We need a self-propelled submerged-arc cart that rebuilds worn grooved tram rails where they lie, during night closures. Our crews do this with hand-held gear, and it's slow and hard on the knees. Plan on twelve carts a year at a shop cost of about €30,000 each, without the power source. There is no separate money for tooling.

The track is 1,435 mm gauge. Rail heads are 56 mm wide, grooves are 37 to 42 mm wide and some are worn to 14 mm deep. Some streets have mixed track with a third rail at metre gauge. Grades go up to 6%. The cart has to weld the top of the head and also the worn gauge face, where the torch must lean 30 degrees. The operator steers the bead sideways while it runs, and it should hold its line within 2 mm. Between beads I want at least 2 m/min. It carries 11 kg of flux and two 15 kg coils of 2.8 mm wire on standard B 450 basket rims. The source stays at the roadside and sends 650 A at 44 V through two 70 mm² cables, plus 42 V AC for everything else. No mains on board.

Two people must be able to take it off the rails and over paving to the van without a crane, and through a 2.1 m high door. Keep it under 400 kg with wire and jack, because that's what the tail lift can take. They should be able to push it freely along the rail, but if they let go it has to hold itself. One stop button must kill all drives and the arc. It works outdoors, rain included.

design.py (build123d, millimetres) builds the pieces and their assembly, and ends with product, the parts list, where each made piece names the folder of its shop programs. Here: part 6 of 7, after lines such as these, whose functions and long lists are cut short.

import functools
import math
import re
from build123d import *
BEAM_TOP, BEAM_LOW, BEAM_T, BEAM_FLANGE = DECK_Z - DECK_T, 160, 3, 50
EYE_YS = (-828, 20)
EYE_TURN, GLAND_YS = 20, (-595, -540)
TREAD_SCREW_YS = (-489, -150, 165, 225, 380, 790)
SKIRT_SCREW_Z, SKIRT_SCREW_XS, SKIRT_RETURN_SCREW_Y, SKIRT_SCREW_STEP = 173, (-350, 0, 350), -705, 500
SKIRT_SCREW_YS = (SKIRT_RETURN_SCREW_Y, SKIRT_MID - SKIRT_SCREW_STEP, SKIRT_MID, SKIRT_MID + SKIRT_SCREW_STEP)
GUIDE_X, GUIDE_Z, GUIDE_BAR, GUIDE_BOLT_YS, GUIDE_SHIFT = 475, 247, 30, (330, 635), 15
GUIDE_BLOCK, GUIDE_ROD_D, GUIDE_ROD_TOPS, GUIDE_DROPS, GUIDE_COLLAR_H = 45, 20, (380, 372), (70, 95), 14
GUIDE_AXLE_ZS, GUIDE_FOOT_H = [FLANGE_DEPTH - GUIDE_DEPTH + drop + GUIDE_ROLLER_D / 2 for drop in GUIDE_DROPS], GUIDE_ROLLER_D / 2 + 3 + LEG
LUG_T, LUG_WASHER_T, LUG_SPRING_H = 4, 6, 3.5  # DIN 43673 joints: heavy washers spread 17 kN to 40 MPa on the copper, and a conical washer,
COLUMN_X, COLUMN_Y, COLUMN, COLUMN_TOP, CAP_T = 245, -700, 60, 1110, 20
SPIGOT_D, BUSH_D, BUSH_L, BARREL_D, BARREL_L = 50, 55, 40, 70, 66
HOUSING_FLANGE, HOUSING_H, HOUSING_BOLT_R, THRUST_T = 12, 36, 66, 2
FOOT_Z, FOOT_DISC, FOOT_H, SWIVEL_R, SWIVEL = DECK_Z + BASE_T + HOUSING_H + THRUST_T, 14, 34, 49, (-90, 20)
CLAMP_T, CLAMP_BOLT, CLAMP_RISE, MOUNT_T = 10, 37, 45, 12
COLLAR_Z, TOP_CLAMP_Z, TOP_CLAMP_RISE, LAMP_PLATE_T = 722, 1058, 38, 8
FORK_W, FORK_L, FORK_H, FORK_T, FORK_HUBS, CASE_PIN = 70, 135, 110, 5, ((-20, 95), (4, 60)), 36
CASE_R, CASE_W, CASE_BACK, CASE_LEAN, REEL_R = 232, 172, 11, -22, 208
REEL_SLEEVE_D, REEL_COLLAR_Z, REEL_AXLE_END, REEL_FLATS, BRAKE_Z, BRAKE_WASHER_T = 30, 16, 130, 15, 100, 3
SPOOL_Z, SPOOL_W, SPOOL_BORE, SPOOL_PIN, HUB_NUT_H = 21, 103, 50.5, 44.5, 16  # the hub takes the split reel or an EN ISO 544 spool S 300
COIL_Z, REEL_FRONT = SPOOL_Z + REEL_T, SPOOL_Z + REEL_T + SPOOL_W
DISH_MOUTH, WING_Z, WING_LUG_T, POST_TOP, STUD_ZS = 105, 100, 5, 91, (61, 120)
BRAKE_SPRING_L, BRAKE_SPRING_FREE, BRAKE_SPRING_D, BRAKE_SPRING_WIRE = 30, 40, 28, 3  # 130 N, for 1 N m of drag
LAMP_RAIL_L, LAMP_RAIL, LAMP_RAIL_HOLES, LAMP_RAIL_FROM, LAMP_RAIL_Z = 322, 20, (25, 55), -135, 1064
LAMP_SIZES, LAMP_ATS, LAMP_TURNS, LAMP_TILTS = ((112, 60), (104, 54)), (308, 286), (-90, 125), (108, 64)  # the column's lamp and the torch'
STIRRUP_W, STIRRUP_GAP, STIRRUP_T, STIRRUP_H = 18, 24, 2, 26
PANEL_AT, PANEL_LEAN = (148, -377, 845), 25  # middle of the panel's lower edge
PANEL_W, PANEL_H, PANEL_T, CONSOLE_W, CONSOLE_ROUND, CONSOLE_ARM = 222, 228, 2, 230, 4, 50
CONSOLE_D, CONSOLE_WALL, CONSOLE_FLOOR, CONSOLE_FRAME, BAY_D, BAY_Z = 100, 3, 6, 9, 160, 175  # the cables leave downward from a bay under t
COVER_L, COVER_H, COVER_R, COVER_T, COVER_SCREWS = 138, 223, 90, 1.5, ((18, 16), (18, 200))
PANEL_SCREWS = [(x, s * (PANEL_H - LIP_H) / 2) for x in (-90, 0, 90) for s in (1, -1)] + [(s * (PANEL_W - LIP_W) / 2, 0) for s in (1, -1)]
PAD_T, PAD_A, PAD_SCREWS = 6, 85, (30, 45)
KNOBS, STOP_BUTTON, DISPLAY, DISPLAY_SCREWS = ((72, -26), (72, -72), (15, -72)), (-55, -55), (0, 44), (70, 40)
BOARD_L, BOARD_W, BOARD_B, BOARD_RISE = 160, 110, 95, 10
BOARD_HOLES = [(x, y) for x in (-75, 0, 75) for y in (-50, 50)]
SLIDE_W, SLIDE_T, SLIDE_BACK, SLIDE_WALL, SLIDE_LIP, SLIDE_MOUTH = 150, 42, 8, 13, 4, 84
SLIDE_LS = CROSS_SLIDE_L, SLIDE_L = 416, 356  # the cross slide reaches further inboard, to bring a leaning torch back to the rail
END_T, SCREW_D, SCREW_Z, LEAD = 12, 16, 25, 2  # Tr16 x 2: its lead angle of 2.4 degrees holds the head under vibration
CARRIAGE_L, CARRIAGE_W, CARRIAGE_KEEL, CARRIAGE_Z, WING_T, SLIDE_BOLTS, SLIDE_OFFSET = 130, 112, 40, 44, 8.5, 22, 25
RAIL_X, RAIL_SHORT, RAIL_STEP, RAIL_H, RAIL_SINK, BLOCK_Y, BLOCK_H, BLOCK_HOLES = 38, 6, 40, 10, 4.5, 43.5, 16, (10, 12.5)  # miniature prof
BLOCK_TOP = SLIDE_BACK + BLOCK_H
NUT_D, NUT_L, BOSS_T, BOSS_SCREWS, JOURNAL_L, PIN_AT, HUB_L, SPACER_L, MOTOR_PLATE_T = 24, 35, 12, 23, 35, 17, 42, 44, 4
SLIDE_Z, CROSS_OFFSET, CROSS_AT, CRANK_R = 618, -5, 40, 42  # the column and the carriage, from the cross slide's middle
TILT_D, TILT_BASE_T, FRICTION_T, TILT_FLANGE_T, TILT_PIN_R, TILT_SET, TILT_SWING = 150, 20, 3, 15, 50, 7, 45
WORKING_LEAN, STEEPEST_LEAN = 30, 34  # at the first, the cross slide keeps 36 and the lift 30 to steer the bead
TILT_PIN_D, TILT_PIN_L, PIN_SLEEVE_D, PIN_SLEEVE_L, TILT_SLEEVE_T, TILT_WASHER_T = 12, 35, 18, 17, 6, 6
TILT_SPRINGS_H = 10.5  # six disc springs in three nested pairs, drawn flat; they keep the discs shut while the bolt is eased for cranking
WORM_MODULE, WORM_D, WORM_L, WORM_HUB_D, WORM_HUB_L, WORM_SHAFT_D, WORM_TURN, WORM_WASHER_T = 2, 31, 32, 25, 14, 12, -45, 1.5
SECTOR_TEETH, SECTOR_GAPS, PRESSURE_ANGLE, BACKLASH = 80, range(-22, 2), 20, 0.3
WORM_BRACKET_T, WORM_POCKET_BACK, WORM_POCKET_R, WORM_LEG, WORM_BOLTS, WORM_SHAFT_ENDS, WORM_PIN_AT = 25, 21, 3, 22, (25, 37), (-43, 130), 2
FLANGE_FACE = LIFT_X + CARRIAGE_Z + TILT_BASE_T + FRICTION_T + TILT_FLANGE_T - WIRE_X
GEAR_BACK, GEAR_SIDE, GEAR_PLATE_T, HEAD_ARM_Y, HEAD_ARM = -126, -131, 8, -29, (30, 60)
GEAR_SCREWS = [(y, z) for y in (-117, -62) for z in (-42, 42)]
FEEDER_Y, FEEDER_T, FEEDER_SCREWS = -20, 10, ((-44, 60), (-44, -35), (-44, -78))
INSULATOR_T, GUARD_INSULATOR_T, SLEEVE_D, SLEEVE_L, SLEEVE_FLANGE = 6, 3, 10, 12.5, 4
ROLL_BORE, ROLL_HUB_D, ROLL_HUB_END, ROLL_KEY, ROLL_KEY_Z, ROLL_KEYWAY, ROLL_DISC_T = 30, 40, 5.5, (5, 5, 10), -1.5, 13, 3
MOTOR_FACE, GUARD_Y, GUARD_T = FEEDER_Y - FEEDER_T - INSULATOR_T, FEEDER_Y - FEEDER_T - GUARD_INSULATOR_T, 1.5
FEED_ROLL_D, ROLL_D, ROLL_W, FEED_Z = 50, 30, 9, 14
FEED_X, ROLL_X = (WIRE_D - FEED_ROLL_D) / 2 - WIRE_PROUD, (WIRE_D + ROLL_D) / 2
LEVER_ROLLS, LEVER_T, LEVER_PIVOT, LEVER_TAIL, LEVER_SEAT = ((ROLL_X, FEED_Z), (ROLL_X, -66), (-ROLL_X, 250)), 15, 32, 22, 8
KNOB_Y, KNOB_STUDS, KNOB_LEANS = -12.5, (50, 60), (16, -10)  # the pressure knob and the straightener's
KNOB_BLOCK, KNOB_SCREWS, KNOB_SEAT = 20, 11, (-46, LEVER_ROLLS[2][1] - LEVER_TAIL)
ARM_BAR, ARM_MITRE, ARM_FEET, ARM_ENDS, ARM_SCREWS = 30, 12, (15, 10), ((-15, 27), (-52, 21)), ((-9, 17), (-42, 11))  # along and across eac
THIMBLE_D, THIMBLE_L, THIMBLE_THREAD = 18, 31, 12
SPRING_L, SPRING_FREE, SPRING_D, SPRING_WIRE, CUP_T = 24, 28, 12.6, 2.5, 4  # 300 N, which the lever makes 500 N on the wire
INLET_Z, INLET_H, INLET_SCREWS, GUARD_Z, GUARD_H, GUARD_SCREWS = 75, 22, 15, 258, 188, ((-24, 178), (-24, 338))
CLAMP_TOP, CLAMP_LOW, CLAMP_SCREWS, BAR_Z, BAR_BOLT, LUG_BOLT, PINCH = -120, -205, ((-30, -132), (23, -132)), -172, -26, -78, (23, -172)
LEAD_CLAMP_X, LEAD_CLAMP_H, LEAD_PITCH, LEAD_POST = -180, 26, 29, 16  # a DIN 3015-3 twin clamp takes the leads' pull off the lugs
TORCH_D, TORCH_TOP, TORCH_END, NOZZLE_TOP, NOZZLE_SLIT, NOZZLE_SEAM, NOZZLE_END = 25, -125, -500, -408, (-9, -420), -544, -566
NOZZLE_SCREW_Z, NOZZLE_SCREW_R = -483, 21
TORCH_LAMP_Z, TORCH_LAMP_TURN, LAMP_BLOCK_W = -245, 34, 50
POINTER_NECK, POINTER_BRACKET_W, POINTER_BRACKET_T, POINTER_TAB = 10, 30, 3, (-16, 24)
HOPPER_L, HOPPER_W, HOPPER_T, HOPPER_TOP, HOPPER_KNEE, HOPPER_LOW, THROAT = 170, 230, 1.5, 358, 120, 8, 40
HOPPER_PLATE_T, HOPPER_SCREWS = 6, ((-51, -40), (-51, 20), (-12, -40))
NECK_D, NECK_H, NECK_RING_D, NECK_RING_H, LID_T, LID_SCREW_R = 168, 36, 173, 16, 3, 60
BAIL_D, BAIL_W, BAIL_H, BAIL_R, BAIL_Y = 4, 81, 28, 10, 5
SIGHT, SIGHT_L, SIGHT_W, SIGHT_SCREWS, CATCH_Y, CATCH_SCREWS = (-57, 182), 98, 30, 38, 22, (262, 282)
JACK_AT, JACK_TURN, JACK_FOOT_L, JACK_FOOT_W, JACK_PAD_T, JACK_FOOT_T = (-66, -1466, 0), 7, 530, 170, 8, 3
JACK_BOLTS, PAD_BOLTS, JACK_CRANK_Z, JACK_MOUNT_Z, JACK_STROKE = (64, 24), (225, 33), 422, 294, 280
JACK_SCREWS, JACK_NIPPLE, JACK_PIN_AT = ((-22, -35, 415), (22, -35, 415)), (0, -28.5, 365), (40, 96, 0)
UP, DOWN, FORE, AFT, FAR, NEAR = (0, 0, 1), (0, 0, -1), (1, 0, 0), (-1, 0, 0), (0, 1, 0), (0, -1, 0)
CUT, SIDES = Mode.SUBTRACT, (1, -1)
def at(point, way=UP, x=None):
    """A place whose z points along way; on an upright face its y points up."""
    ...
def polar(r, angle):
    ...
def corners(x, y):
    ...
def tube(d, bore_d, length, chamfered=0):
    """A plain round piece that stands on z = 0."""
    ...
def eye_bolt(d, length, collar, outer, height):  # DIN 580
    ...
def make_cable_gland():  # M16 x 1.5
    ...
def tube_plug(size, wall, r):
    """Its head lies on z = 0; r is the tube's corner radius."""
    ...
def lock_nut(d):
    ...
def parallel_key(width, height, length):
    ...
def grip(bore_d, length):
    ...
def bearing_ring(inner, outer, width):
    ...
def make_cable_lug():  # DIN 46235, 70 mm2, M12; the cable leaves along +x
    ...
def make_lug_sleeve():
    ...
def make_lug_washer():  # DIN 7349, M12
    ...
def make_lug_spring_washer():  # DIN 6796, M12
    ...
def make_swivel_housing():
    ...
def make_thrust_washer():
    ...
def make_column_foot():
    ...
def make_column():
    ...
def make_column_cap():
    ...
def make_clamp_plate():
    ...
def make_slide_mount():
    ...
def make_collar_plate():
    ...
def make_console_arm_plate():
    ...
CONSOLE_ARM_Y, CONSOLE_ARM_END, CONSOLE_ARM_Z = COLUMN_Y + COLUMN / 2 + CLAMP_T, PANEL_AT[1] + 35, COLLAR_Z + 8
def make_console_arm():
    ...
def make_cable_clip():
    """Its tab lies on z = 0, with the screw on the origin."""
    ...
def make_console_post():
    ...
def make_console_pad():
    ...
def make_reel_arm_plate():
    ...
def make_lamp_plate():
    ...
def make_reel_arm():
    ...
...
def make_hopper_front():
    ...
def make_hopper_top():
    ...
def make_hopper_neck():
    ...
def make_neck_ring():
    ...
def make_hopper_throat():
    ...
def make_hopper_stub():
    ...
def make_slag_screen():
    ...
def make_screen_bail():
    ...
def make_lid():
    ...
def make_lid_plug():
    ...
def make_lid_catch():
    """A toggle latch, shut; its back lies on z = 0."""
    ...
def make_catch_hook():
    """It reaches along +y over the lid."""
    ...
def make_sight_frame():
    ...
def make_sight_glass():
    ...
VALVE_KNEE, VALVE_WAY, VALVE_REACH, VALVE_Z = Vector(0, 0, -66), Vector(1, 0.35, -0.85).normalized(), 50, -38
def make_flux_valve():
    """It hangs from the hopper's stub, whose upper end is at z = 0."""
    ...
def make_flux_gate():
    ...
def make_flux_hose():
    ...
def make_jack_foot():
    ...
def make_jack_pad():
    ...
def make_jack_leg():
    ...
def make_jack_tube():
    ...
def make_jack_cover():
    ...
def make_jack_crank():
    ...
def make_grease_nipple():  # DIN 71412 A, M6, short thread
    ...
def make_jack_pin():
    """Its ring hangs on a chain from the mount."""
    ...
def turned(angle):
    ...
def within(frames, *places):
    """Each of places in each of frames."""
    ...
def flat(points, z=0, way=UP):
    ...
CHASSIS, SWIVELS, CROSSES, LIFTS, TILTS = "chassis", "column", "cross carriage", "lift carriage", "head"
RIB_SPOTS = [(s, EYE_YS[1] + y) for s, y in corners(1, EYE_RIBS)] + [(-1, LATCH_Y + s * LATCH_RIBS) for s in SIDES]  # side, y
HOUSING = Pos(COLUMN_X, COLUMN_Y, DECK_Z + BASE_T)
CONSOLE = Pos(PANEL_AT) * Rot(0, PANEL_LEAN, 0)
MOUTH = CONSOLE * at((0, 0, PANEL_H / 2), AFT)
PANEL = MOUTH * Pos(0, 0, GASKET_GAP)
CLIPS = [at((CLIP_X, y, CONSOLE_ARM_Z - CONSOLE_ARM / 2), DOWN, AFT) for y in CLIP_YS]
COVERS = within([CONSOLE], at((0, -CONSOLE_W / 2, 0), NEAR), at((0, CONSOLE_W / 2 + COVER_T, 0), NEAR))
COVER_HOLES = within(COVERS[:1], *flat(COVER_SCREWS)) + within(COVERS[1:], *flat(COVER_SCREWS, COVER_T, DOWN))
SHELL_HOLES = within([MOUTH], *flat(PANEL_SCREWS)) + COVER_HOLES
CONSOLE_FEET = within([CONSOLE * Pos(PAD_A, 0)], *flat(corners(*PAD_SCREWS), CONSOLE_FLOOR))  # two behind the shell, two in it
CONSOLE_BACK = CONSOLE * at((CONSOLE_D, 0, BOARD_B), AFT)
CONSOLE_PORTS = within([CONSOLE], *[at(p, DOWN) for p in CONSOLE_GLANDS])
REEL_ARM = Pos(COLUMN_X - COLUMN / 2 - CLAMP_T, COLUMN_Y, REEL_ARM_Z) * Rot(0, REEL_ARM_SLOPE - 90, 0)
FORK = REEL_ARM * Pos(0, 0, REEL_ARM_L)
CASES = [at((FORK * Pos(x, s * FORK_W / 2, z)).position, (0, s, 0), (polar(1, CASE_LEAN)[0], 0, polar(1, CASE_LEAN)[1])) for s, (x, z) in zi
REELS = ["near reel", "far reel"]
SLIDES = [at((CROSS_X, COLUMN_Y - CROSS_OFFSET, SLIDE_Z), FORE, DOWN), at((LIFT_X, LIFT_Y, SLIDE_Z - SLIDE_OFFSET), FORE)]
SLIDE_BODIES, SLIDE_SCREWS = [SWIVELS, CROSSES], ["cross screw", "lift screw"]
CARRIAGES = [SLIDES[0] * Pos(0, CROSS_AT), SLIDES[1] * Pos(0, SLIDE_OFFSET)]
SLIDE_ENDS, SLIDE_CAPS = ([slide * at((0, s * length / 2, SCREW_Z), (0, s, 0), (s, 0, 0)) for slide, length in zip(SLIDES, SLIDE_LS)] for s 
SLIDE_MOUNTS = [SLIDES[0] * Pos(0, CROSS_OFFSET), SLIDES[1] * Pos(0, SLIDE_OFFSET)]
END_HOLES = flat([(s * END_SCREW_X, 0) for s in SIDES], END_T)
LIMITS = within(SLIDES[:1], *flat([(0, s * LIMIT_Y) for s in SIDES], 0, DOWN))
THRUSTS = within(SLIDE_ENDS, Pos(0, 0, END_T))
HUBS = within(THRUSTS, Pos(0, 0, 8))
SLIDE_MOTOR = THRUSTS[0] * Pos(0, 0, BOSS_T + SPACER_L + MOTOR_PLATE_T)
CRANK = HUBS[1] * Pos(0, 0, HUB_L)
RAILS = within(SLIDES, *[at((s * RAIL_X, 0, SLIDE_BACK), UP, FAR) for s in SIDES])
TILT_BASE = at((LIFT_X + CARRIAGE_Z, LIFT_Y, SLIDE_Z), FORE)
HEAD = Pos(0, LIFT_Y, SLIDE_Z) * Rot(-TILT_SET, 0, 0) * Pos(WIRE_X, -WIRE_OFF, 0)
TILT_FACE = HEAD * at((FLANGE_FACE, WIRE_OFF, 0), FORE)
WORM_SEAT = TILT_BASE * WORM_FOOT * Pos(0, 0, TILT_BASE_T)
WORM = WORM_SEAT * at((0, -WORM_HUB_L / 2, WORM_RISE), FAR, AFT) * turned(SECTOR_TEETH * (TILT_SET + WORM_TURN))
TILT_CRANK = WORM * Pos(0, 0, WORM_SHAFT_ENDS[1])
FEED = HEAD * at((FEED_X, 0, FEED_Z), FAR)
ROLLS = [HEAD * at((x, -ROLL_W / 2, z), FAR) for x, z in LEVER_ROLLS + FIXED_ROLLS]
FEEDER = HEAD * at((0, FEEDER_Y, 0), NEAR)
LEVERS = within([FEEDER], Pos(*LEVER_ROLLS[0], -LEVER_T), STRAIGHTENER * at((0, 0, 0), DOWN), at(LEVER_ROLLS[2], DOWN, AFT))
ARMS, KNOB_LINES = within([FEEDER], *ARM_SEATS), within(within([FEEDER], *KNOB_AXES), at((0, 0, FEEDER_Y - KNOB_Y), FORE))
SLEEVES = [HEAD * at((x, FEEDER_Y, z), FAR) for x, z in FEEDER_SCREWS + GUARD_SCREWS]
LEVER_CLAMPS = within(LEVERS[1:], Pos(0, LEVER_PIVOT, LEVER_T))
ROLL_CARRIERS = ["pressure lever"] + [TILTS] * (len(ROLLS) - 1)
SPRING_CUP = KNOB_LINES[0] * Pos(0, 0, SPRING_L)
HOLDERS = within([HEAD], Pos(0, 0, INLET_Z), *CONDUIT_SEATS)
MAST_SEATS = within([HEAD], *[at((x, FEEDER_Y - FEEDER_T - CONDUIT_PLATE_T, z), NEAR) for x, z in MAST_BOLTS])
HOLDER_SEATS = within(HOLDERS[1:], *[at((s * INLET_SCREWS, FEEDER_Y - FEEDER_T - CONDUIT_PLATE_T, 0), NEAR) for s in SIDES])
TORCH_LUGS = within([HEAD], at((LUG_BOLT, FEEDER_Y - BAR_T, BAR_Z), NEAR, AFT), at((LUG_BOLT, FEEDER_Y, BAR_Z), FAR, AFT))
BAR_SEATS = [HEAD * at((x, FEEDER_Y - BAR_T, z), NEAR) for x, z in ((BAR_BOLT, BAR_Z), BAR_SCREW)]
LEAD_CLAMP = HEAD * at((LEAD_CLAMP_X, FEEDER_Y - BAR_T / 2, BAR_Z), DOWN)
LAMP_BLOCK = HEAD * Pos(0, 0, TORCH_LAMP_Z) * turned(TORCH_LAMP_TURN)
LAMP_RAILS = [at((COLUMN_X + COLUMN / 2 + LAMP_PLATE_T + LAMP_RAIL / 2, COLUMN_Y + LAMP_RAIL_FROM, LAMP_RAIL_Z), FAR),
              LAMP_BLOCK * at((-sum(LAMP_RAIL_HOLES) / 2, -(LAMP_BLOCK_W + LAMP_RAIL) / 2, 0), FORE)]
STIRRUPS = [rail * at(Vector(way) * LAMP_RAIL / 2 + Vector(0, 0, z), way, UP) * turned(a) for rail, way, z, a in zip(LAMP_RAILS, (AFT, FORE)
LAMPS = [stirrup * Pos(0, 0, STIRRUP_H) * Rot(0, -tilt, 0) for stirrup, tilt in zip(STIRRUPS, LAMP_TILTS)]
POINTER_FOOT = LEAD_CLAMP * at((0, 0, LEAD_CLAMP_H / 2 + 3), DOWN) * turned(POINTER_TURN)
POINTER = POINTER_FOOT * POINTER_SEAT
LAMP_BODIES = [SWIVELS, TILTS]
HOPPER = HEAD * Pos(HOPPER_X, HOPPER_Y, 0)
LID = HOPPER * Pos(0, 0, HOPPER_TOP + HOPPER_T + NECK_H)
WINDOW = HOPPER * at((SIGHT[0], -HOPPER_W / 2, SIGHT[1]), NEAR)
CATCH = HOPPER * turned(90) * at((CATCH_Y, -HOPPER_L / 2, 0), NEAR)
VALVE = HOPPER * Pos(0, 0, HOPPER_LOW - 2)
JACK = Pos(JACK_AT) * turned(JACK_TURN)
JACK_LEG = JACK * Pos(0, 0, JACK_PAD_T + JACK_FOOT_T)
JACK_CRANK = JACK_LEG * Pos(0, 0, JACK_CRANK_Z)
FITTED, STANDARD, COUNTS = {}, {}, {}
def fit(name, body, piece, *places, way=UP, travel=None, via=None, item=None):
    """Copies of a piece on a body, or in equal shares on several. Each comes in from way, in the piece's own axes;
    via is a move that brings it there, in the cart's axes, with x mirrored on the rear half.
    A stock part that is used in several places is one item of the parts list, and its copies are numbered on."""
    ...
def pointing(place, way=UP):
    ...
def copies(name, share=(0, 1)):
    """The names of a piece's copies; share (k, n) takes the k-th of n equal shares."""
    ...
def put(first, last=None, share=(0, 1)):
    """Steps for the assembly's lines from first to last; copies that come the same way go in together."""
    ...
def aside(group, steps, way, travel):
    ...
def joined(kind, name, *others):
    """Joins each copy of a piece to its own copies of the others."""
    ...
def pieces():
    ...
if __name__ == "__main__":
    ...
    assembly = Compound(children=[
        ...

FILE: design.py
        *fit("Swivel housing", CHASSIS, make_swivel_housing(), HOUSING),  # Swivel housing
        *fit("Swivel bush", CHASSIS, tube(BUSH_D + 0.08, SPIGOT_D, BUSH_L), HOUSING * Pos(0, 0, HOUSING_H - BUSH_L), HOUSING * at((0, 0, BUSH_L - BARREL_L), DOWN)),  # Swivel bush
        *fit("Housing screw", CHASSIS, "ISO4762 M8x35", *within([HOUSING], *flat(corners(*polar(HOUSING_BOLT_R, 45)), HOUSING_FLANGE))),  # Housing screw
        *fit("Thrust washer", CHASSIS, make_thrust_washer(), HOUSING * Pos(0, 0, HOUSING_H)),  # Thrust washer
        *fit("Column foot", SWIVELS, make_column_foot(), Pos(COLUMN_X, COLUMN_Y, FOOT_Z)),  # Column foot
        *fit("Swivel washer", CHASSIS, "ISO7089 M8", *flat([(COLUMN_X + s * SWIVEL_R, COLUMN_Y) for s in SIDES], FOOT_Z + FOOT_DISC), travel=25),  # Swivel washer
        *fit("Swivel screw", CHASSIS, "ISO4762 M8x30", *flat([(COLUMN_X + s * SWIVEL_R, COLUMN_Y) for s in SIDES], FOOT_Z + FOOT_DISC + 1.6), travel=55),  # Swivel screw
        *fit("Column", SWIVELS, make_column(), Pos(COLUMN_X, COLUMN_Y, FOOT_Z + FOOT_H), travel=20),  # Column
        *fit("Column cap", SWIVELS, make_column_cap(), Pos(COLUMN_X, COLUMN_Y, COLUMN_TOP)),  # Column cap
        *fit("Column eye", SWIVELS, eye_bolt(16, 27, 35, 63, 62), Pos(COLUMN_X, COLUMN_Y, COLUMN_TOP + CAP_T) * turned(EYE_TURN)),  # Column eye
        *fit("Slide mount", SWIVELS, make_slide_mount(), at((COLUMN_X + COLUMN / 2, COLUMN_Y, SLIDE_Z), FORE)),  # Slide mount
        *fit("Clamp plate", SWIVELS, make_clamp_plate(), at((COLUMN_X - COLUMN / 2, COLUMN_Y, SLIDE_Z), AFT)),  # Clamp plate
        *fit("Slide clamp bolt", SWIVELS, "ISO4017 M10x80", *within([at((COLUMN_X - COLUMN / 2, COLUMN_Y, SLIDE_Z), AFT)], *flat(corners(CLAMP_BOLT, CLAMP_RISE), CLAMP_T)), item="Column clamp bolt"),  # Column clamp bolt
        *fit("Console arm plate", SWIVELS, make_console_arm_plate(), at((COLUMN_X, COLUMN_Y + COLUMN / 2, COLLAR_Z), FAR)),  # Console arm plate
        *fit("Collar plate", SWIVELS, make_collar_plate(), at((COLUMN_X, COLUMN_Y - COLUMN / 2, COLLAR_Z), NEAR)),  # Collar plate
        *fit("Collar bolt", SWIVELS, "ISO4017 M10x80", *[at((COLUMN_X + s * CLAMP_BOLT, COLUMN_Y - COLUMN / 2 - CLAMP_T, COLLAR_Z), NEAR) for s in SIDES], item="Column clamp bolt"),  # Column clamp bolt
        *fit("Console arm", SWIVELS, make_console_arm(), at((COLUMN_X, CONSOLE_ARM_Y, CONSOLE_ARM_Z), FAR), travel=20),  # Console arm
        *fit("Console post", SWIVELS, make_console_post(), Pos(COLUMN_X, PANEL_AT[1], CONSOLE_ARM_Z + CONSOLE_ARM / 2)),  # Console post
        *fit("Console pad", SWIVELS, make_console_pad(), CONSOLE * Pos(PAD_A, 0, -PAD_T)),  # Console pad
        *fit("Arm plug", SWIVELS, tube_plug(CONSOLE_ARM, 3, 6), at((COLUMN_X, CONSOLE_ARM_END, CONSOLE_ARM_Z), FAR)),  # Arm plug
        *fit("Cable clip", SWIVELS, make_cable_clip(), *CLIPS),  # Cable clip
        *fit("Clip screw", SWIVELS, "ISO7380 M5x8", *within(CLIPS, Pos(0, 0, 1.6))),  # Clip screw
        *fit("Console shell", SWIVELS, make_console_shell(), CONSOLE, travel=20),  # Console shell
        *fit("Shell insert", SWIVELS, heat_insert(4, 6), *SHELL_HOLES),  # Shell insert
        *fit("Board insert", SWIVELS, heat_insert(3, 4), *within([CONSOLE_BACK], *flat(BOARD_HOLES, BOARD_RISE)), travel=CONSOLE_D),  # Board insert
        *fit("Console washer", SWIVELS, "ISO7089 M6", *CONSOLE_FEET[:2], travel=20, item="Washer M6"),  # Washer M6
        *fit("Console screw", SWIVELS, "ISO4762 M6x16", *within(CONSOLE_FEET[:2], Pos(0, 0, 1.6)), item="Cap screw M6x16"),  # Cap screw M6x16
        *fit("Inner console washer", SWIVELS, "ISO7089 M6", *CONSOLE_FEET[2:], travel=40, via=pointing(CONSOLE, (-CONSOLE_D, 0, 0)), item="Washer M6"),  # Washer M6
        *fit("Inner console screw", SWIVELS, "ISO4762 M6x16", *within(CONSOLE_FEET[2:], Pos(0, 0, 1.6)), travel=40, via=pointing(CONSOLE, (-CONSOLE_D, 0, 0)), item="Cap screw M6x16"),  # Cap screw M6x16
        *fit("Console gland", SWIVELS, make_cable_gland(), *CONSOLE_PORTS),  # Console gland
        *fit("Gland nut", SWIVELS, lock_nut(16), *within(CONSOLE_PORTS, at((0, 0, -CONSOLE_WALL), DOWN)), travel=14, via=pointing(CONSOLE, (-BAY_D - 20, 0, 0))),  # Gland nut
        *fit("Console cover", SWIVELS, make_console_cover(), *COVERS, way=FAR),  # Console cover
        *fit("Cover screw", SWIVELS, "ISO7380 M4x6", *within(COVER_HOLES, Pos(0, 0, COVER_T))),  # Cover screw
        *fit("Control board", SWIVELS, make_control_board(), CONSOLE_BACK * Pos(0, 0, BOARD_RISE), travel=CONSOLE_D),  # Control board
        *fit("Board screw", SWIVELS, "ISO7380 M3x8", *within([CONSOLE_BACK], *flat(BOARD_HOLES, BOARD_RISE + 1.6)), travel=CONSOLE_D, item="Button screw M3x8"),  # Button screw M3x8
        *fit("Panel gasket", SWIVELS, make_panel_gasket(), MOUTH),  # Panel gasket
        *fit("Console panel", SWIVELS, make_console_panel(), PANEL),  # Console panel
        *fit("Display", SWIVELS, make_display(), PANEL * Pos(DISPLAY), way=DOWN),  # Display
        *fit("Display screw", SWIVELS, "ISO7380 M3x8", *within([PANEL * Pos(DISPLAY)], *flat(corners(*DISPLAY_SCREWS), PANEL_T)), item="Button screw M3x8"),  # Button screw M3x8
        *fit("Stop button", SWIVELS, make_stop_button(), PANEL * Pos(*STOP_BUTTON, PANEL_T)),  # Stop button
        *fit("Setting knob", SWIVELS, make_setting_knob(), *within([PANEL], *flat(KNOBS, PANEL_T))),  # Setting knob
        *fit("Panel nut", SWIVELS, lock_nut(22), *within([PANEL], *flat([*KNOBS, STOP_BUTTON], 0, DOWN)), travel=50),  # Panel nut
        *fit("Panel screw", SWIVELS, "ISO7380 M4x10", *within([PANEL], *flat(PANEL_SCREWS, PANEL_T))),  # Panel screw
        *fit("Reel arm plate", SWIVELS, make_reel_arm_plate(), at((COLUMN_X - COLUMN / 2, COLUMN_Y, TOP_CLAMP_Z), AFT)),  # Reel arm plate
        *fit("Lamp plate", SWIVELS, make_lamp_plate(), at((COLUMN_X + COLUMN / 2, COLUMN_Y, TOP_CLAMP_Z), FORE)),  # Lamp plate
        *fit("Top clamp bolt", SWIVELS, "ISO4017 M10x80", *within([at((COLUMN_X + COLUMN / 2, COLUMN_Y, TOP_CLAMP_Z), FORE)], *flat(corners(CLAMP_BOLT, TOP_CLAMP_RISE), LAMP_PLATE_T)), item="Column clamp bolt"),  # Column clamp bolt
        *fit("Reel arm", SWIVELS, make_reel_arm(), REEL_ARM, travel=20),  # Reel arm
        *fit("Reel fork", SWIVELS, make_reel_fork(), FORK, travel=20),  # Reel fork
        *fit("Reel case", SWIVELS, make_reel_case(), *CASES, travel=20),  # Reel case
        *fit("Case screw", SWIVELS, "ISO7380 M5x16", *within(CASES, Pos(CASE_PIN, 0, CASE_BACK)), travel=CASE_W + 10),  # Case screw
        *fit("Reel axle", SWIVELS, make_reel_axle(), *CASES, travel=CASE_W + 30),  # Reel axle
        *fit("Reel axle nut", SWIVELS, "ISO7040 M16", *within(CASES, at((0, 0, -FORK_T), DOWN)), travel=24),  # Reel axle nut
        *fit("Reel hub", REELS, make_reel_hub(), *CASES, travel=CASE_W),  # Reel hub
        *fit("Reel", REELS, make_reel(), *CASES, travel=CASE_W),  # Reel

        *fit("Reel stud", REELS, tube(10, 0, STUD_ZS[1] - STUD_ZS[0], 1), *within(CASES, *flat(WING_SEATS, STUD_ZS[0]))),  # Reel stud
        *fit("Wire coil", REELS, make_wire_coil(), *within(CASES, Pos(0, 0, COIL_Z)), travel=CASE_W),  # Wire coil
        *fit("Reel flange", REELS, make_reel_flange(), *CASES, travel=80),  # Reel flange
        *fit("Wing washer", REELS, tube(30, 10.5, 2.5), *within(CASES, *flat(WING_SEATS, WING_Z)), travel=80),  # Wing washer
        *fit("Wing nut", REELS, make_wing_nut(), *within(CASES, *flat(WING_SEATS, WING_Z + 2.5)), travel=80),  # Wing nut
        *fit("Hub nut", REELS, make_hub_nut(), *within(CASES, Pos(0, 0, SPOOL_Z + SPOOL_W)), travel=70),  # Hub nut
        *fit("Brake washer", SWIVELS, make_brake_washer(), *within(CASES, Pos(0, 0, BRAKE_Z)), travel=95),  # Brake washer
        *fit("Brake spring", SWIVELS, make_brake_spring(), *within(CASES, Pos(0, 0, BRAKE_Z + BRAKE_WASHER_T)), travel=95),  # Brake spring
        *fit("Brake knob", SWIVELS, make_brake_knob(), *within(CASES, Pos(0, 0, BRAKE_Z + BRAKE_WASHER_T + BRAKE_SPRING_L)), travel=80),  # Brake knob
        *fit("Cross slide body", SWIVELS, make_cross_slide_body(), SLIDES[0], travel=20),  # Cross slide body
        *fit("Slide body", CROSSES, make_slide_body(), SLIDES[1], travel=20),  # Slide body
        *fit("Slide screw", SLIDE_BODIES, "ISO10642 M6x16", *within(SLIDE_MOUNTS, *flat(corners(SLIDE_BOLTS, SLIDE_BOLTS), SLIDE_BACK)), travel=60),  # Slide screw
        *fit("Cross rail", SWIVELS, profile_rail(CROSS_SLIDE_L), *RAILS[:2], way=FORE),  # Cross rail
        *fit("Cross rail screw", SWIVELS, "ISO4762 M3x12", *within(RAILS[:2], *flat([(x, 0) for x in rail_holes(CROSS_SLIDE_L)], RAIL_H - RAIL_SINK)), travel=SLIDE_T, item="Rail screw"),  # Rail screw
        *fit("Profile rail", CROSSES, profile_rail(SLIDE_L), *RAILS[2:], way=FORE),  # Profile rail
        *fit("Rail screw", CROSSES, "ISO4762 M3x12", *within(RAILS[2:], *flat([(x, 0) for x in rail_holes(SLIDE_L)], RAIL_H - RAIL_SINK)), travel=SLIDE_T),  # Rail screw
        *fit("Slide cap", SLIDE_BODIES, make_slide_cap(), *SLIDE_CAPS),  # Slide cap
        *fit("Slide cap screw", SLIDE_BODIES, "ISO4762 M6x25", *within(SLIDE_CAPS, *END_HOLES), item="Cap screw M6x25"),  # Cap screw M6x25
        *fit("Limit switch", SWIVELS, make_limit_switch(), *LIMITS),  # Limit switch
        *fit("Carriage", [CROSSES, LIFTS], make_carriage(), *CARRIAGES, way=NEAR, travel=SLIDE_L),  # Carriage
        *fit("Rail block", [CROSSES, LIFTS], make_rail_block(), *within(CARRIAGES, *[at((x, y, SLIDE_BACK), UP, FAR) for x, y in corners(RAIL_X, BLOCK_Y)]), way=DOWN),  # Rail block
        *fit("Block screw", [CROSSES, LIFTS], "ISO4762 M3x12", *within(CARRIAGES, *flat(BLOCK_SCREWS, BLOCK_TOP + WING_T)), travel=25),  # Block screw
        *fit("Lead nut", [CROSSES, LIFTS], make_lead_nut(), *within(CARRIAGES, at((0, NUT_L - CARRIAGE_L / 2, SCREW_Z), NEAR))),  # Lead nut
        *fit("Nut set screw", [CROSSES, LIFTS], "ISO4026 M6x8", *within(CARRIAGES, Pos(0, (NUT_L - CARRIAGE_L) / 2, SCREW_Z + NUT_D / 2 + 6))),  # Nut set screw
        *fit("Cross lead screw", SLIDE_SCREWS[0], lead_screw(CROSS_SLIDE_L), THRUSTS[0]),  # Cross lead screw
        *fit("Lead screw", SLIDE_SCREWS[1], lead_screw(SLIDE_L), THRUSTS[1]),  # Lead screw
        *fit("Slide end", SLIDE_BODIES, make_slide_end(), *SLIDE_ENDS, travel=50),  # Slide end
        *fit("Slide end screw", SLIDE_BODIES, "ISO4762 M6x25", *within(SLIDE_ENDS, *END_HOLES), item="Cap screw M6x25"),  # Cap screw M6x25
        *fit("Thrust bearing", SLIDE_BODIES, bearing_ring(17.2, 28, 8), *THRUSTS, travel=JOURNAL_L + 2),  # Thrust bearing
        *fit("Thrust bearing core", SLIDE_SCREWS, bearing_ring(12, 17.1, 8), *THRUSTS, travel=JOURNAL_L + 2),  # Thrust bearing core
        *fit("Bearing boss", SLIDE_BODIES, make_bearing_boss(), *THRUSTS, travel=JOURNAL_L + 2),  # Bearing boss
        *fit("Screw hub", SLIDE_SCREWS, make_screw_hub(), *HUBS),  # Screw hub
        *fit("Cross pin", SLIDE_SCREWS, tube(4.04, 2.4, 20), *within(HUBS, at((-10, 0, PIN_AT), FORE))),  # Cross pin
        *fit("Boss screw", CROSSES, "ISO4762 M5x20", *within(THRUSTS[1:], *flat([(s * BOSS_SCREWS, 0) for s in SIDES], BOSS_T))),  # Boss screw
        *fit("Crank arm", "lift screw", make_crank_arm(), CRANK),  # Crank arm
        *fit("Crank handle", "lift screw", make_crank_handle(), CRANK * Pos(CRANK_R, 0, 6)),  # Crank handle
        *fit("Motor spacer", SWIVELS, tube(10, 5.3, SPACER_L), *within(THRUSTS[:1], *flat([(s * BOSS_SCREWS, 0) for s in SIDES], BOSS_T))),  # Motor spacer
        *fit("Motor plate", SWIVELS, make_motor_plate(), SLIDE_MOTOR * Pos(0, 0, -MOTOR_PLATE_T)),  # Motor plate
        *fit("Slide motor", SWIVELS, make_slide_motor(), SLIDE_MOTOR, travel=30),  # Slide motor
        *fit("Slide motor shaft", "cross screw", make_slide_motor_shaft(), SLIDE_MOTOR, travel=30),  # Slide motor shaft
        *fit("Slide motor screw", SWIVELS, "ISO4762 M3x10", *within([SLIDE_MOTOR], *flat(corners(*polar(14, 45)), -MOTOR_PLATE_T, DOWN))),  # Slide motor screw
        *fit("Motor plate screw", SWIVELS, "ISO4762 M5x70", *within([SLIDE_MOTOR], *flat([(s * BOSS_SCREWS, 0) for s in SIDES]))),  # Motor plate screw
        *fit("Hub set screw", "cross screw", "ISO4026 M5x8", HUBS[0] * at((0, 11, HUB_L - 6), FAR)),  # Hub set screw
        *fit("Tilt base", LIFTS, make_tilt_base(), TILT_BASE),  # Tilt base
        *fit("Tilt base screw", LIFTS, "ISO10642 M6x30", *within([TILT_BASE], *flat(corners(SLIDE_BOLTS, SLIDE_BOLTS), TILT_BASE_T))),  # Tilt base screw
        *fit("Tilt pin", LIFTS, make_tilt_pin(), TILT_BASE * Pos(TILT_PIN_R, 0, 0.5)),  # Tilt pin
        *fit("Pin sleeve", LIFTS, make_pin_sleeve(), TILT_BASE * Pos(TILT_PIN_R, 0, TILT_BASE_T)),  # Pin sleeve
        *fit("Friction disc", LIFTS, make_friction_disc(), TILT_BASE * Pos(0, 0, TILT_BASE_T), travel=20),  # Friction disc
        *fit("Tilt flange", TILTS, make_tilt_flange(), TILT_FACE * Pos(0, 0, -TILT_FLANGE_T)),  # Tilt flange
        *fit("Tilt sleeve", LIFTS, make_tilt_sleeve(), TILT_FACE),  # Tilt sleeve
        *fit("Tilt washer", LIFTS, tube(40, 17, TILT_WASHER_T), TILT_FACE * Pos(0, 0, TILT_SLEEVE_T)),  # Tilt washer
        *fit("Tilt springs", LIFTS, tube(31.5, 16.3, TILT_SPRINGS_H), TILT_FACE * Pos(0, 0, TILT_SLEEVE_T + TILT_WASHER_T)),  # Tilt springs
        *fit("Tilt bolt", LIFTS, "ISO4017 M16x60", TILT_FACE * Pos(0, 0, TILT_SLEEVE_T + TILT_WASHER_T + TILT_SPRINGS_H)),  # Tilt bolt
        *fit("Worm bracket", LIFTS, make_worm_bracket(), WORM_SEAT),  # Worm bracket
        *fit("Tilt worm", "tilt crank", make_tilt_worm(), WORM, way=AFT),  # Tilt worm
        *fit("Worm washer", LIFTS, tube(24, WORM_SHAFT_D + 0.2, WORM_WASHER_T), WORM * Pos(0, 0, WORM_L / 2 + WORM_HUB_L + 0.05), WORM * at((0, 0, -WORM_L / 2 - 0.05), DOWN), way=AFT),  # Worm washer
        *fit("Worm shaft", "tilt crank", make_worm_shaft(), WORM),  # Worm shaft
        *fit("Tilt crank", "tilt crank", make_crank_arm(), TILT_CRANK, item="Crank arm"),  # Crank arm
        *fit("Tilt crank handle", "tilt crank", make_crank_handle(), TILT_CRANK * Pos(CRANK_R, 0, 6), item="Crank handle"),  # Crank handle
        *fit("Worm pin", "tilt crank", tube(4.04, 2.4, 24), WORM * at((0, -12, WORM_PIN_AT), FAR)),  # Worm pin
        *fit("Worm bracket washer", LIFTS, "ISO7089 M8", *within([WORM_SEAT], *flat(WORM_HOLES, WORM_BRACKET_T)), item="Washer M8"),  # Washer M8
        *fit("Worm bracket screw", LIFTS, "ISO4762 M8x40", *within([WORM_SEAT], *flat(WORM_HOLES, WORM_BRACKET_T + 1.6))),  # Worm bracket screw
        *fit("Head arm", TILTS, make_head_arm(), HEAD * at((FLANGE_FACE, HEAD_ARM_Y, 0), FORE), travel=20),  # Head arm
        *fit("Lead post", TILTS, make_lead_post(), LEAD_CLAMP * at((0, 0, -LEAD_CLAMP_H / 2), DOWN), way=DOWN, travel=20),  # Lead post
        *fit("Gear plate", TILTS, make_gear_plate(), HEAD * at((GEAR_BACK - GEAR_PLATE_T, 0, 0), FORE)),  # Gear plate
        *fit("Feed motor", TILTS, make_feed_motor(), HEAD, way=FORE, travel=20),  # Feed motor
        *fit("Feed motor shaft", "feed roll", make_feed_shaft(), FEED, way=AFT, travel=20),  # Feed motor shaft
        *fit("Feed motor bolt", TILTS, "ISO4017 M8x25", *within([HEAD], *[at((GEAR_BACK - GEAR_PLATE_T, y, z), AFT) for y, z in GEAR_SCREWS])),  # Feed motor bolt
        *fit("Feeder insulator", TILTS, make_feeder_insulator(), HEAD * at((0, FEEDER_Y - FEEDER_T, 0), NEAR), way=DOWN, travel=46),  # Feeder insulator
        *fit("Feeder plate", TILTS, make_feeder_plate(), FEEDER, way=DOWN, travel=40),  # Feeder plate
        *fit("Insulating sleeve", TILTS, make_insulating_sleeve(), *SLEEVES),  # Insulating sleeve
        *fit("Sleeve washer", TILTS, "ISO7089 M6", *within(SLEEVES, Pos(0, 0, SLEEVE_FLANGE)), item="Washer M6"),  # Washer M6
        *fit("Feeder screw", TILTS, "ISO4762 M6x35", *within(SLEEVES[:3], Pos(0, 0, SLEEVE_FLANGE + 1.6)), item="Cap screw M6x35"),  # Cap screw M6x35
        *fit("Feed key", "feed roll", parallel_key(6, 6, 20), FEED * Pos(5.5, 0, -6), way=FORE),  # Feed key
        *fit("Roll hub", "feed roll", make_roll_hub(), FEED),  # Roll hub
        *fit("Roll key", "feed roll", parallel_key(*ROLL_KEY), FEED * turned(180) * Pos(ROLL_BORE / 2 - 3, 0, ROLL_KEY_Z), way=FORE),  # Roll key
        *fit("Feed roll", "feed roll", make_feed_roll(), FEED * turned(180)),  # Feed roll
        *fit("Roll disc", "feed roll", make_roll_disc(), FEED * Pos(0, 0, 7)),  # Roll disc
        *fit("Feed roll screw", "feed roll", "ISO4762 M8x20", FEED * Pos(0, 0, 10 + ROLL_DISC_T)),  # Feed roll screw
        *fit("Pressure lever", ROLL_CARRIERS[0], make_pressure_lever(), LEVERS[0], way=FORE),  # Pressure lever
        *fit("Roll lever", TILTS, make_roll_lever(), *LEVERS[1:], way=FORE),  # Roll lever
        *fit("Lever pivot", TILTS, make_shoulder_screw(), HEAD * at((ROLL_X, FEEDER_Y, FEED_Z + LEVER_PIVOT), FAR)),  # Lever pivot
        *fit("Lever washer", TILTS, "ISO7089 M10", *LEVER_CLAMPS, item="Washer M10"),  # Washer M10
        *fit("Lever clamp screw", TILTS, "ISO4762 M10x25", *within(LEVER_CLAMPS, Pos(0, 0, 2))),  # Lever clamp screw
        *fit("Roll shim", ROLL_CARRIERS[:3], tube(16, 10, 0.5), *within(ROLLS[:3], Pos(0, 0, -0.5))),  # Roll shim
        *fit("Roll spacer", TILTS, tube(16, 10.5, -FEEDER_Y - ROLL_W / 2), *within(ROLLS[3:], Pos(0, 0, FEEDER_Y + ROLL_W / 2))),  # Roll spacer
        *fit("Roll core", ROLL_CARRIERS[0], bearing_ring(10, 16.4, ROLL_W), ROLLS[0]),  # Roll core
        *fit("Roll", "roll 1", bearing_ring(16.5, ROLL_D, ROLL_W), ROLLS[0]),  # Roll
        *fit("Vee roll core", TILTS, bearing_ring(10, 16.4, ROLL_W), *ROLLS[1:]),  # Vee roll core
        *fit("Vee roll", [f"roll {k + 1}" for k in range(1, len(ROLLS))], make_vee_roll(), *ROLLS[1:]),  # Vee roll
        *fit("Lever roll screw", ROLL_CARRIERS[:3], "ISO4762 M10x20", *within(ROLLS[:3], Pos(0, 0, ROLL_W))),  # Lever roll screw
        *fit("Roll washer", TILTS, tube(16, 10, 1), *within(ROLLS[3:], Pos(0, 0, ROLL_W))),  # Roll washer
        *fit("Roll screw", TILTS, "ISO4762 M10x35", *within(ROLLS[3:], Pos(0, 0, ROLL_W + 1))),  # Roll screw
        *fit("Pressure arm", TILTS, make_pressure_arm(), ARMS[0], way=FORE),  # Pressure arm
        *fit("Straightener arm", TILTS, make_straightener_arm(), ARMS[1], way=FORE),  # Straightener arm
        *fit("Arm screw", TILTS, "ISO4762 M5x40", *[arm * at((ARM_BAR, y, FEEDER_T / 2), FORE) for arm, screws in zip(ARMS, ARM_SCREWS) for y in screws], item="Cap screw M5x40"),  # Cap screw M5x40
        *fit("Pressure spring", TILTS, make_pressure_spring(), KNOB_LINES[0], travel=50),  # Pressure spring
        *fit("Spring cup", "pressure knob", make_spring_cup(), SPRING_CUP, travel=30),  # Spring cup
        *fit("Pressure thimble", TILTS, make_pressure_thimble(), KNOB_LINES[0] * Pos(0, 0, ARM_FEET[0] + ARM_BAR)),  # Pressure thimble
        *fit("Knob block", TILTS, make_knob_block(), FEEDER * at(KNOB_SEAT, DOWN)),  # Knob block
        *fit("Knob block screw", TILTS, "ISO4762 M5x30", *within([FEEDER * at(KNOB_SEAT, DOWN)], *flat([(0, s * KNOB_SCREWS) for s in SIDES], 20))),  # Knob block screw
        *fit("Pressure knob", "pressure knob", star_knob(KNOB_STUDS[0]), SPRING_CUP * Pos(0, 0, CUP_T / 2 + KNOB_STUDS[0])),  # Pressure knob
        *fit("Straightener knob", TILTS, star_knob(KNOB_STUDS[1]), KNOB_LINES[1] * Pos(0, 0, KNOB_STUDS[1])),  # Straightener knob
        *fit("Straightener nut", TILTS, "ISO4032 M8", KNOB_LINES[1] * Pos(0, 0, ARM_FEET[1] + ARM_BAR), way=DOWN, travel=50),  # Straightener nut
        *fit("Straightener screw", TILTS, "ISO4017 M8x40", HEAD * at((-ROLL_X - LEVER_SEAT - 40, KNOB_Y, KNOB_SEAT[1]), AFT)),  # Straightener screw
        *fit("Conduit plate", TILTS, make_conduit_plate(), HEAD * at((0, FEEDER_Y - FEEDER_T, 0), NEAR)),  # Conduit plate
        *fit("Conduit plate washer", TILTS, "ISO7089 M8", *MAST_SEATS, item="Washer M8"),  # Washer M8
        *fit("Conduit plate bolt", TILTS, "ISO4017 M8x16", *within(MAST_SEATS, Pos(0, 0, 1.6))),  # Conduit plate bolt
        *fit("Holder spacer", TILTS, tube(10, 5.3, FEEDER_T), *within(HOLDERS[1:], *[at((s * INLET_SCREWS, FEEDER_Y - FEEDER_T, 0), FAR) for s in SIDES])),  # Holder spacer
        *fit("Guide holder", TILTS, make_guide_holder(), *HOLDERS, way=FAR),  # Guide holder
        *fit("Inlet holder screw", TILTS, "ISO4762 M5x40", *within(HOLDERS[:1], *[at((s * INLET_SCREWS, 14, 0), FAR) for s in SIDES]), item="Cap screw M5x40"),  # Cap screw M5x40
        *fit("Conduit holder screw", TILTS, "ISO4762 M5x60", *within(HOLDERS[1:], *[at((s * INLET_SCREWS, 14, 0), FAR) for s in SIDES])),  # Conduit holder screw
        *fit("Conduit holder washer", TILTS, "ISO7089 M5", *HOLDER_SEATS, travel=12),  # Conduit holder washer
        *fit("Conduit holder nut", TILTS, "ISO7040 M5", *within(HOLDER_SEATS, Pos(0, 0, 1)), travel=12, item="Lock nut M5"),  # Lock nut M5
        *fit("Inlet guide", TILTS, make_inlet_guide(), HOLDERS[0], travel=44),  # Inlet guide
        *fit("Conduit end", TILTS, make_conduit_end(), *HOLDERS[1:], travel=25),  # Conduit end
        *fit("Holder set screw", TILTS, "ISO4026 M5x8", *within(HOLDERS, at((0, 14, 0), FAR))),  # Holder set screw
        *fit("Working conduit", TILTS, make_working_conduit(), HEAD, way=pointing(CONDUIT_SEATS[0]), travel=22),  # Working conduit
        *fit("Spare conduit", TILTS, make_spare_conduit(), HEAD, way=pointing(CONDUIT_SEATS[1]), travel=22),  # Spare conduit
        *fit("Conduit inlet", TILTS, make_conduit_inlet(), *[HEAD * at(points[-1], way) for points, way in CONDUITS], travel=24),  # Conduit inlet
        *fit("Guard insulator", TILTS, make_guard_insulator(), HEAD * at((0, FEEDER_Y - FEEDER_T, 0), NEAR)),  # Guard insulator
        *fit("Guard", TILTS, make_guard(), HEAD * Pos(0, 0, GUARD_Z), way=FORE),  # Guard
        *fit("Guard screw", TILTS, "ISO7380 M6x30", *within([HEAD], *[at((x, GUARD_Y - GUARD_T, z), NEAR) for x, z in GUARD_SCREWS])),  # Guard screw
        *fit("Guard nut", TILTS, "ISO7040 M6", *within(SLEEVES[3:], Pos(0, 0, SLEEVE_FLANGE + 1.6)), travel=14, item="Lock nut M6"),  # Lock nut M6
        *fit("Torch clamp", TILTS, make_torch_clamp(), HEAD, way=FAR),  # Torch clamp
        *fit("Torch clamp screw", TILTS, "ISO4762 M8x20", *within([HEAD], *[at((x, FEEDER_Y - FEEDER_T, z), NEAR) for x, z in CLAMP_SCREWS])),  # Torch clamp screw
        *fit("Contact tube", TILTS, make_contact_tube(), HEAD * Pos(0, 0, TORCH_END), way=DOWN, travel=85),  # Contact tube
        *fit("Torch liner", TILTS, make_torch_liner(), HEAD * Pos(0, 0, TORCH_TOP)),  # Torch liner
        *fit("Pinch screw", TILTS, "ISO4762 M8x35", HEAD * at((PINCH[0], -FEEDER_Y, PINCH[1]), FAR)),  # Pinch screw
        *fit("Current bar", TILTS, make_current_bar(), HEAD * at((0, FEEDER_Y, BAR_Z), NEAR)),  # Current bar
        *fit("Current bar washer", TILTS, make_lug_washer(), BAR_SEATS[0], item="Lug washer"),  # Lug washer
        *fit("Current bar spring washer", TILTS, make_lug_spring_washer(), BAR_SEATS[0] * Pos(0, 0, LUG_WASHER_T), item="Lug spring washer"),  # Lug spring washer
        *fit("Current bar bolt", TILTS, "ISO4017 M12x40", BAR_SEATS[0] * Pos(0, 0, LUG_WASHER_T + LUG_SPRING_H)),  # Current bar bolt
        *fit("Bar screw washer", TILTS, "ISO7089 M6", BAR_SEATS[1], item="Washer M6"),  # Washer M6
        *fit("Current bar screw", TILTS, "ISO4762 M6x20", BAR_SEATS[1] * Pos(0, 0, 1.6)),  # Current bar screw
        *fit("Torch lug", TILTS, make_cable_lug(), *TORCH_LUGS),  # Torch lug
        *fit("Torch lug sleeve", TILTS, make_lug_sleeve(), *TORCH_LUGS, way=FORE),  # Torch lug sleeve
        *fit("Torch lug washer", TILTS, make_lug_washer(), *within(TORCH_LUGS, Pos(0, 0, LUG_T)), item="Lug washer"),  # Lug washer
        *fit("Torch lug bolt", TILTS, "ISO4017 M12x45", TORCH_LUGS[0] * Pos(0, 0, LUG_T + LUG_WASHER_T)),  # Torch lug bolt
        *fit("Torch spring washer", TILTS, make_lug_spring_washer(), TORCH_LUGS[1] * Pos(0, 0, LUG_T + LUG_WASHER_T), travel=20, item="Lug spring washer"),  # Lug spring washer
        *fit("Torch lug nut", TILTS, "ISO4032 M12", TORCH_LUGS[1] * Pos(0, 0, LUG_T + LUG_WASHER_T + LUG_SPRING_H), travel=16),  # Torch lug nut
        *fit("Lead saddle", TILTS, lead_block(LEAD_CLAMP_H / 2, True), LEAD_CLAMP * at((0, 0, 0), DOWN), way=DOWN, item="Lead clamp"),  # Lead clamp
        *fit("Lead clamp", TILTS, lead_block(LEAD_CLAMP_H / 2, True), LEAD_CLAMP),  # Lead clamp
        *fit("Lead clamp cover", TILTS, lead_block(3, False), LEAD_CLAMP * Pos(0, 0, LEAD_CLAMP_H / 2)),  # Lead clamp cover
        *fit("Pointer bracket", TILTS, make_pointer_bracket(), POINTER_FOOT, way=DOWN),  # Pointer bracket
        *fit("Pointer", TILTS, make_pointer(), POINTER, way=DOWN, travel=20),  # Pointer
        *fit("Pointer nut", TILTS, lock_nut(16), POINTER * Pos(0, 0, POINTER_BRACKET_T), travel=12, item="Gland nut"),  # Gland nut
        *fit("Lead clamp bolt", TILTS, "ISO4017 M8x45", LEAD_CLAMP * Pos(0, 0, LEAD_CLAMP_H / 2 + 3 + POINTER_BRACKET_T)),  # Lead clamp bolt
        *fit("Lamp block", TILTS, make_lamp_block(), LAMP_BLOCK, way=DOWN, travel=TORCH_LAMP_Z - TORCH_END + 16),  # Lamp block
        *fit("Lamp block screw", TILTS, "ISO4762 M6x16", LAMP_BLOCK * at((0, TORCH_D / 2 + 16, 0), FAR), item="Cap screw M6x16"),  # Cap screw M6x16
        *fit("Lamp rail", LAMP_BODIES, make_lamp_rail(), *LAMP_RAILS, way=AFT),  # Lamp rail
        *fit("Lamp rail screw", LAMP_BODIES, "ISO4762 M5x30", *within(LAMP_RAILS, *[at((-LAMP_RAIL / 2, 0, z), AFT) for z in LAMP_RAIL_HOLES])),  # Lamp rail screw
        *fit("Lamp stirrup", LAMP_BODIES, make_lamp_stirrup(), *STIRRUPS),  # Lamp stirrup
        *fit("Lamp screw", LAMP_BODIES, "ISO4762 M6x35", *within(STIRRUPS, Pos(0, 0, STIRRUP_T)), item="Cap screw M6x35"),  # Cap screw M6x35
        *fit("Lamp washer", LAMP_BODIES, "ISO7089 M6", *within(STIRRUPS, at((0, 0, -LAMP_RAIL), DOWN)), travel=16, item="Washer M6"),  # Washer M6
        *fit("Lamp nut", LAMP_BODIES, "ISO7040 M6", *within(STIRRUPS, at((0, 0, -LAMP_RAIL - 1.6), DOWN)), travel=14, item="Lock nut M6"),  # Lock nut M6
        *fit("Column lamp", SWIVELS, work_lamp(*LAMP_SIZES[0]), LAMPS[0], way=FORE, travel=40),  # Column lamp
        *fit("Column lamp lens", SWIVELS, lamp_lens(LAMP_SIZES[0][0]), LAMPS[0]),  # Column lamp lens
        *fit("Torch lamp", TILTS, work_lamp(*LAMP_SIZES[1]), LAMPS[1], way=FORE, travel=40),  # Torch lamp
        *fit("Torch lamp lens", TILTS, lamp_lens(LAMP_SIZES[1][0]), LAMPS[1]),  # Torch lamp lens
        *fit("Lamp pivot", LAMP_BODIES, "ISO4762 M6x35", *within(LAMPS, at((0, -STIRRUP_GAP / 2 - STIRRUP_T, 0), NEAR)), item="Cap screw M6x35"),  # Cap screw M6x35
        *fit("Lamp pivot nut", LAMP_BODIES, "ISO7040 M6", *within(LAMPS, at((0, STIRRUP_GAP / 2 + STIRRUP_T, 0), FAR)), travel=10, item="Lock nut M6"),  # Lock nut M6
        *fit("Contact tip", TILTS, make_contact_tip(), HEAD * Pos(0, 0, TORCH_END), way=DOWN, travel=16),  # Contact tip
        *fit("Nozzle collar", TILTS, make_nozzle_collar(), HEAD, way=DOWN, travel=145),  # Nozzle collar
        *fit("Collar screw", TILTS, "ISO4762 M5x8", HEAD * at((0, -TORCH_D / 2 - 8, -448), NEAR)),  # Collar screw
        *fit("Flux nozzle", TILTS, make_flux_nozzle(), HEAD, way=DOWN, travel=90),  # Flux nozzle
        *fit("Nozzle mouth", TILTS, make_nozzle_mouth(), HEAD, way=DOWN, travel=90),  # Nozzle mouth
        *fit("Nozzle screw", TILTS, "ISO7380 M5x8", HEAD * at((0, -NOZZLE_SCREW_R, NOZZLE_SCREW_Z), NEAR)),  # Nozzle screw
        *fit("Hopper plate", TILTS, make_hopper_plate(), HEAD * at((0, GEAR_SIDE, 0), NEAR)),  # Hopper plate
        *fit("Hopper bolt", TILTS, "ISO4017 M8x20", *within([HEAD], *[at((x, GEAR_SIDE - HOPPER_PLATE_T, z), NEAR) for x, z in HOPPER_SCREWS]), item="Hex bolt M8x20"),  # Hex bolt M8x20

        *fit("Hopper back", TILTS, make_hopper_back(), HOPPER * turned(180), way=FAR, travel=20),  # Hopper back
        *fit("Hopper side", TILTS, make_hopper_side(), HOPPER * turned(-90), way=NEAR, travel=20),  # Hopper side
        *fit("Hopper front", TILTS, make_hopper_front(), HOPPER * turned(90), way=NEAR, travel=20),  # Hopper front
        *fit("Hopper face", TILTS, make_hopper_face(), HOPPER, way=NEAR, travel=20),  # Hopper face
        *fit("Sight frame", TILTS, make_sight_frame(), WINDOW),  # Sight frame
        *fit("Sight glass", TILTS, make_sight_glass(), WINDOW),  # Sight glass
        *fit("Sight screw", TILTS, "ISO7380 M4x10", *within([WINDOW], *flat([(0, s * SIGHT_SCREWS) for s in SIDES], 3))),  # Sight screw
        *fit("Sight nut", TILTS, "ISO4032 M4", *within([WINDOW], *flat([(0, s * SIGHT_SCREWS) for s in SIDES], -HOPPER_T, DOWN)), travel=HOPPER_W / 2 - 5),  # Sight nut
        *fit("Hopper top", TILTS, make_hopper_top(), HOPPER * Pos(0, 0, HOPPER_TOP)),  # Hopper top
        *fit("Hopper neck", TILTS, make_hopper_neck(), LID * Pos(0, 0, -NECK_H)),  # Hopper neck
        *fit("Neck ring", TILTS, make_neck_ring(), LID * Pos(0, 0, -NECK_H), travel=NECK_H + 2),  # Neck ring
        *fit("Hopper throat", TILTS, make_hopper_throat(), VALVE, way=DOWN),  # Hopper throat
        *fit("Hopper stub", TILTS, make_hopper_stub(), VALVE * Pos(0, 0, -26), way=DOWN),  # Hopper stub
        *fit("Slag screen", TILTS, make_slag_screen(), LID * Pos(0, 0, -NECK_H), travel=NECK_H + 2),  # Slag screen
        *fit("Screen bail", TILTS, make_screen_bail(), LID * Pos(0, BAIL_Y, HOPPER_T - NECK_H)),  # Screen bail
        *fit("Lid plug", "lid", make_lid_plug(), LID * Pos(0, 0, -8)),  # Lid plug
        *fit("Lid", "lid", make_lid(), LID),  # Lid
        *fit("Lid screw", "lid", "ISO4017 M6x10", *within([LID], *flat([polar(LID_SCREW_R, a) for a in (0, 90, 180, 270)], LID_T))),  # Lid screw
        *fit("Lid catch", TILTS, make_lid_catch(), CATCH),  # Lid catch
        *fit("Catch hook", "catch hook", make_catch_hook(), CATCH),  # Catch hook
        *fit("Catch screw", TILTS, "TAPPING 2.9x6.5", *within([CATCH], *flat([(0, z) for z in CATCH_SCREWS], 1.5)), travel=25),  # Catch screw
        *fit("Flux valve", TILTS, make_flux_valve(), VALVE, way=DOWN, travel=28),  # Flux valve
        *fit("Flux gate", "flux gate", make_flux_gate(), VALVE * at((0, 0, VALVE_Z - 2), NEAR), way=NEAR, travel=28),  # Flux gate
        *fit("Valve set screw", TILTS, "ISO4026 M5x5", VALVE * at((20, 0, -14), FORE)),  # Valve set screw
        *fit("Flux hose", TILTS, make_flux_hose(), HEAD, way=FORE),  # Flux hose
        *fit("Jack foot", "jack stand", make_jack_foot(), JACK * Pos(0, 0, JACK_PAD_T)),  # Jack foot
        *fit("Jack pad", "jack stand", make_jack_pad(), JACK, way=DOWN),  # Jack pad
        *fit("Pad screw", "jack stand", "ISO10642 M6x20", *within([JACK], *flat(corners(*PAD_BOLTS), 0, DOWN))),  # Pad screw
        *fit("Pad nut", "jack stand", "ISO7040 M6", *within([JACK_LEG], *flat(corners(*PAD_BOLTS))), travel=12, item="Lock nut M6"),  # Lock nut M6
        *fit("Jack leg", "jack stand", make_jack_leg(), JACK_LEG),  # Jack leg
        *fit("Jack tube", "jack tube", make_jack_tube(), JACK_LEG),  # Jack tube
        *fit("Jack cover", "jack tube", make_jack_cover(), JACK_LEG),  # Jack cover
        *fit("Jack crank", "jack crank", make_jack_crank(), JACK_CRANK),  # Jack crank
        *fit("Jack grip", "jack crank", grip(13, 85), JACK_CRANK * at((0, -170, -165), NEAR)),  # Jack grip
        *fit("Jack bolt", "jack stand", "ISO4017 M8x20", *within([JACK_LEG], *flat(corners(*JACK_BOLTS), -JACK_FOOT_T, DOWN)), item="Hex bolt M8x20"),  # Hex bolt M8x20
        *fit("Jack washer", "jack stand", "ISO7089 M8", *within([JACK_LEG], *flat(corners(*JACK_BOLTS), 5)), travel=14, item="Washer M8"),  # Washer M8
        *fit("Jack nut", "jack stand", "ISO7040 M8", *within([JACK_LEG], *flat(corners(*JACK_BOLTS), 6.6)), travel=14, item="Lock nut M8"),  # Lock nut M8
        *fit("Jack head screw", "jack tube", "ISO7380 M5x8", *within([JACK_LEG], *[at(p, NEAR) for p in JACK_SCREWS])),  # Jack head screw
        *fit("Grease nipple", "jack tube", make_grease_nipple(), JACK_LEG * at(JACK_NIPPLE, NEAR), travel=5),  # Grease nipple
        *fit("Jack pin", "jack tube", make_jack_pin(), JACK * Pos(JACK_PIN_AT)),  # Jack pin
    ])

    bodies = {CHASSIS: []}
    for copy, body, *_ in sum(FITTED.values(), []):
        bodies.setdefault(body, []).append(copy)
    guide_ranges = [(-drop, GUIDE_Z - GUIDE_BAR / 2 - z - GUIDE_FOOT_H) for drop, z in zip(GUIDE_DROPS, GUIDE_AXLE_ZS)]
    guide_holds = [[*copies("Guide clamp bolt"), "Guide rod-1"], ["Clamping lever-1", "Far guide rod-1"]]
    sides = ["Front beam-1", "Rear beam-1"]
    beam_nuts = {nut: beam for name, beams in (("Weld nut", sides * len(EYE_YS)), ("Tread nut", sides * len(TREAD_SCREW_YS) + sides[:1] * 2 + sides[1:] * 2), ("Stand nut", ["End beam-2"] * 2),
                                               ("Skirt nut", sides * len(SKIRT_SCREW_YS) + ["End beam-1"] * len(SKIRT_SCREW_XS))) for nut, beam in zip(copies(name), beams)}

    def with_nuts(beam, way, *more):
        """A beam gets its weld nuts on the bench, before it goes into the frame."""
        steps = [{**step, "put": [nut for nut in step["put"] if beam_nuts[nut] == beam]} for step in put("Weld nut", "Skirt nut")]
        return aside(beam.lower(), [{"put": [beam]}, *more, *[step for step in steps if step["put"]]], way, BEAM_FLANGE + 5)

    knob_slack = ARM_FEET[0] + ARM_BAR - THIMBLE_THREAD - CUP_T - SPRING_L - 1
    tilt_range = (TILT_SET - TILT_SWING, TILT_SET + TILT_SWING)
    working, leaning = ({"tilt crank": SECTOR_TEETH * (lean - TILT_SET)} for lean in (WORKING_LEAN, STEEPEST_LEAN))
    lever_pivot = HEAD * at((ROLL_X, 0, FEED_Z + LEVER_PIVOT), FAR)

    product = {
        "name": "Rail surfacing cart",
        "yearly": 12,
        "pieces": pieces(),
        "bodies": bodies,
        "joins": [
            # MIG fillets on the steel, TIG on the hopper
            *joined("weld", "Wheel carrier", "Front beam", "Rear beam"), *joined("weld", "Cross member", "Front beam", "Rear beam"), *joined("weld", "End beam", "Front beam", "Rear beam"),
            *joined("weld", "Deck", "Front beam", "Rear beam"), ["Deck-1", "End beam-1", "weld"], *joined("weld", "Tow pad", "Front beam"),
            *[[carrier, plate, "weld"] for carrier in copies("Wheel carrier", (0, 2)) for plate in ("Deck-1", "Deck pad-1")], ["Doubler-1", "End beam-1", "weld"], *joined("weld", "Stop pin", "Rear beam"),
            *joined("weld", "Deck pad", "Deck", "Front beam"), *joined("weld", "Base nut", "Deck"), *joined("weld", "Socket nut", "Handle socket"),
            *[[nut, beam, "weld"] for nut, beam in beam_nuts.items()],
            *[[rib, sides[side < 0], "weld"] for rib, (side, _) in zip(copies("Beam rib"), RIB_SPOTS)], ["Cross member-1", "Deck-1", "weld"],
            *[[gusset, plate, "weld"] for gusset in copies("Near carrier gusset") for plate in ("Wheel carrier-1", "End beam-1")],
            *[[gusset, plate, "weld"] for gusset in copies("Far carrier gusset") for plate in ("Wheel carrier-4", "End beam-2")],
            *[[pad, beam, "weld"] for pad, side in zip(copies("Corner pad"), sides) for beam in (side, "End beam-2")],
            ["Handle socket-1", "Front beam-1", "weld"], ["Handle socket-2", "Rear beam-1", "weld"], *[[bracket, "End beam-2", "weld"] for bracket in copies("Jockey bracket")],
            *joined("weld", "Jack spigot", "Spigot plate"), *joined("weld", "Base gusset", "Base plate"),
            ["Stub axle-1", "Road arm-1", "weld"], ["Stub axle-2", "Quadrant-1", "weld"], *joined("weld", "Quadrant", "Road lever", "Quadrant hub", "Nose block", "Edge strip", "Stop block"),
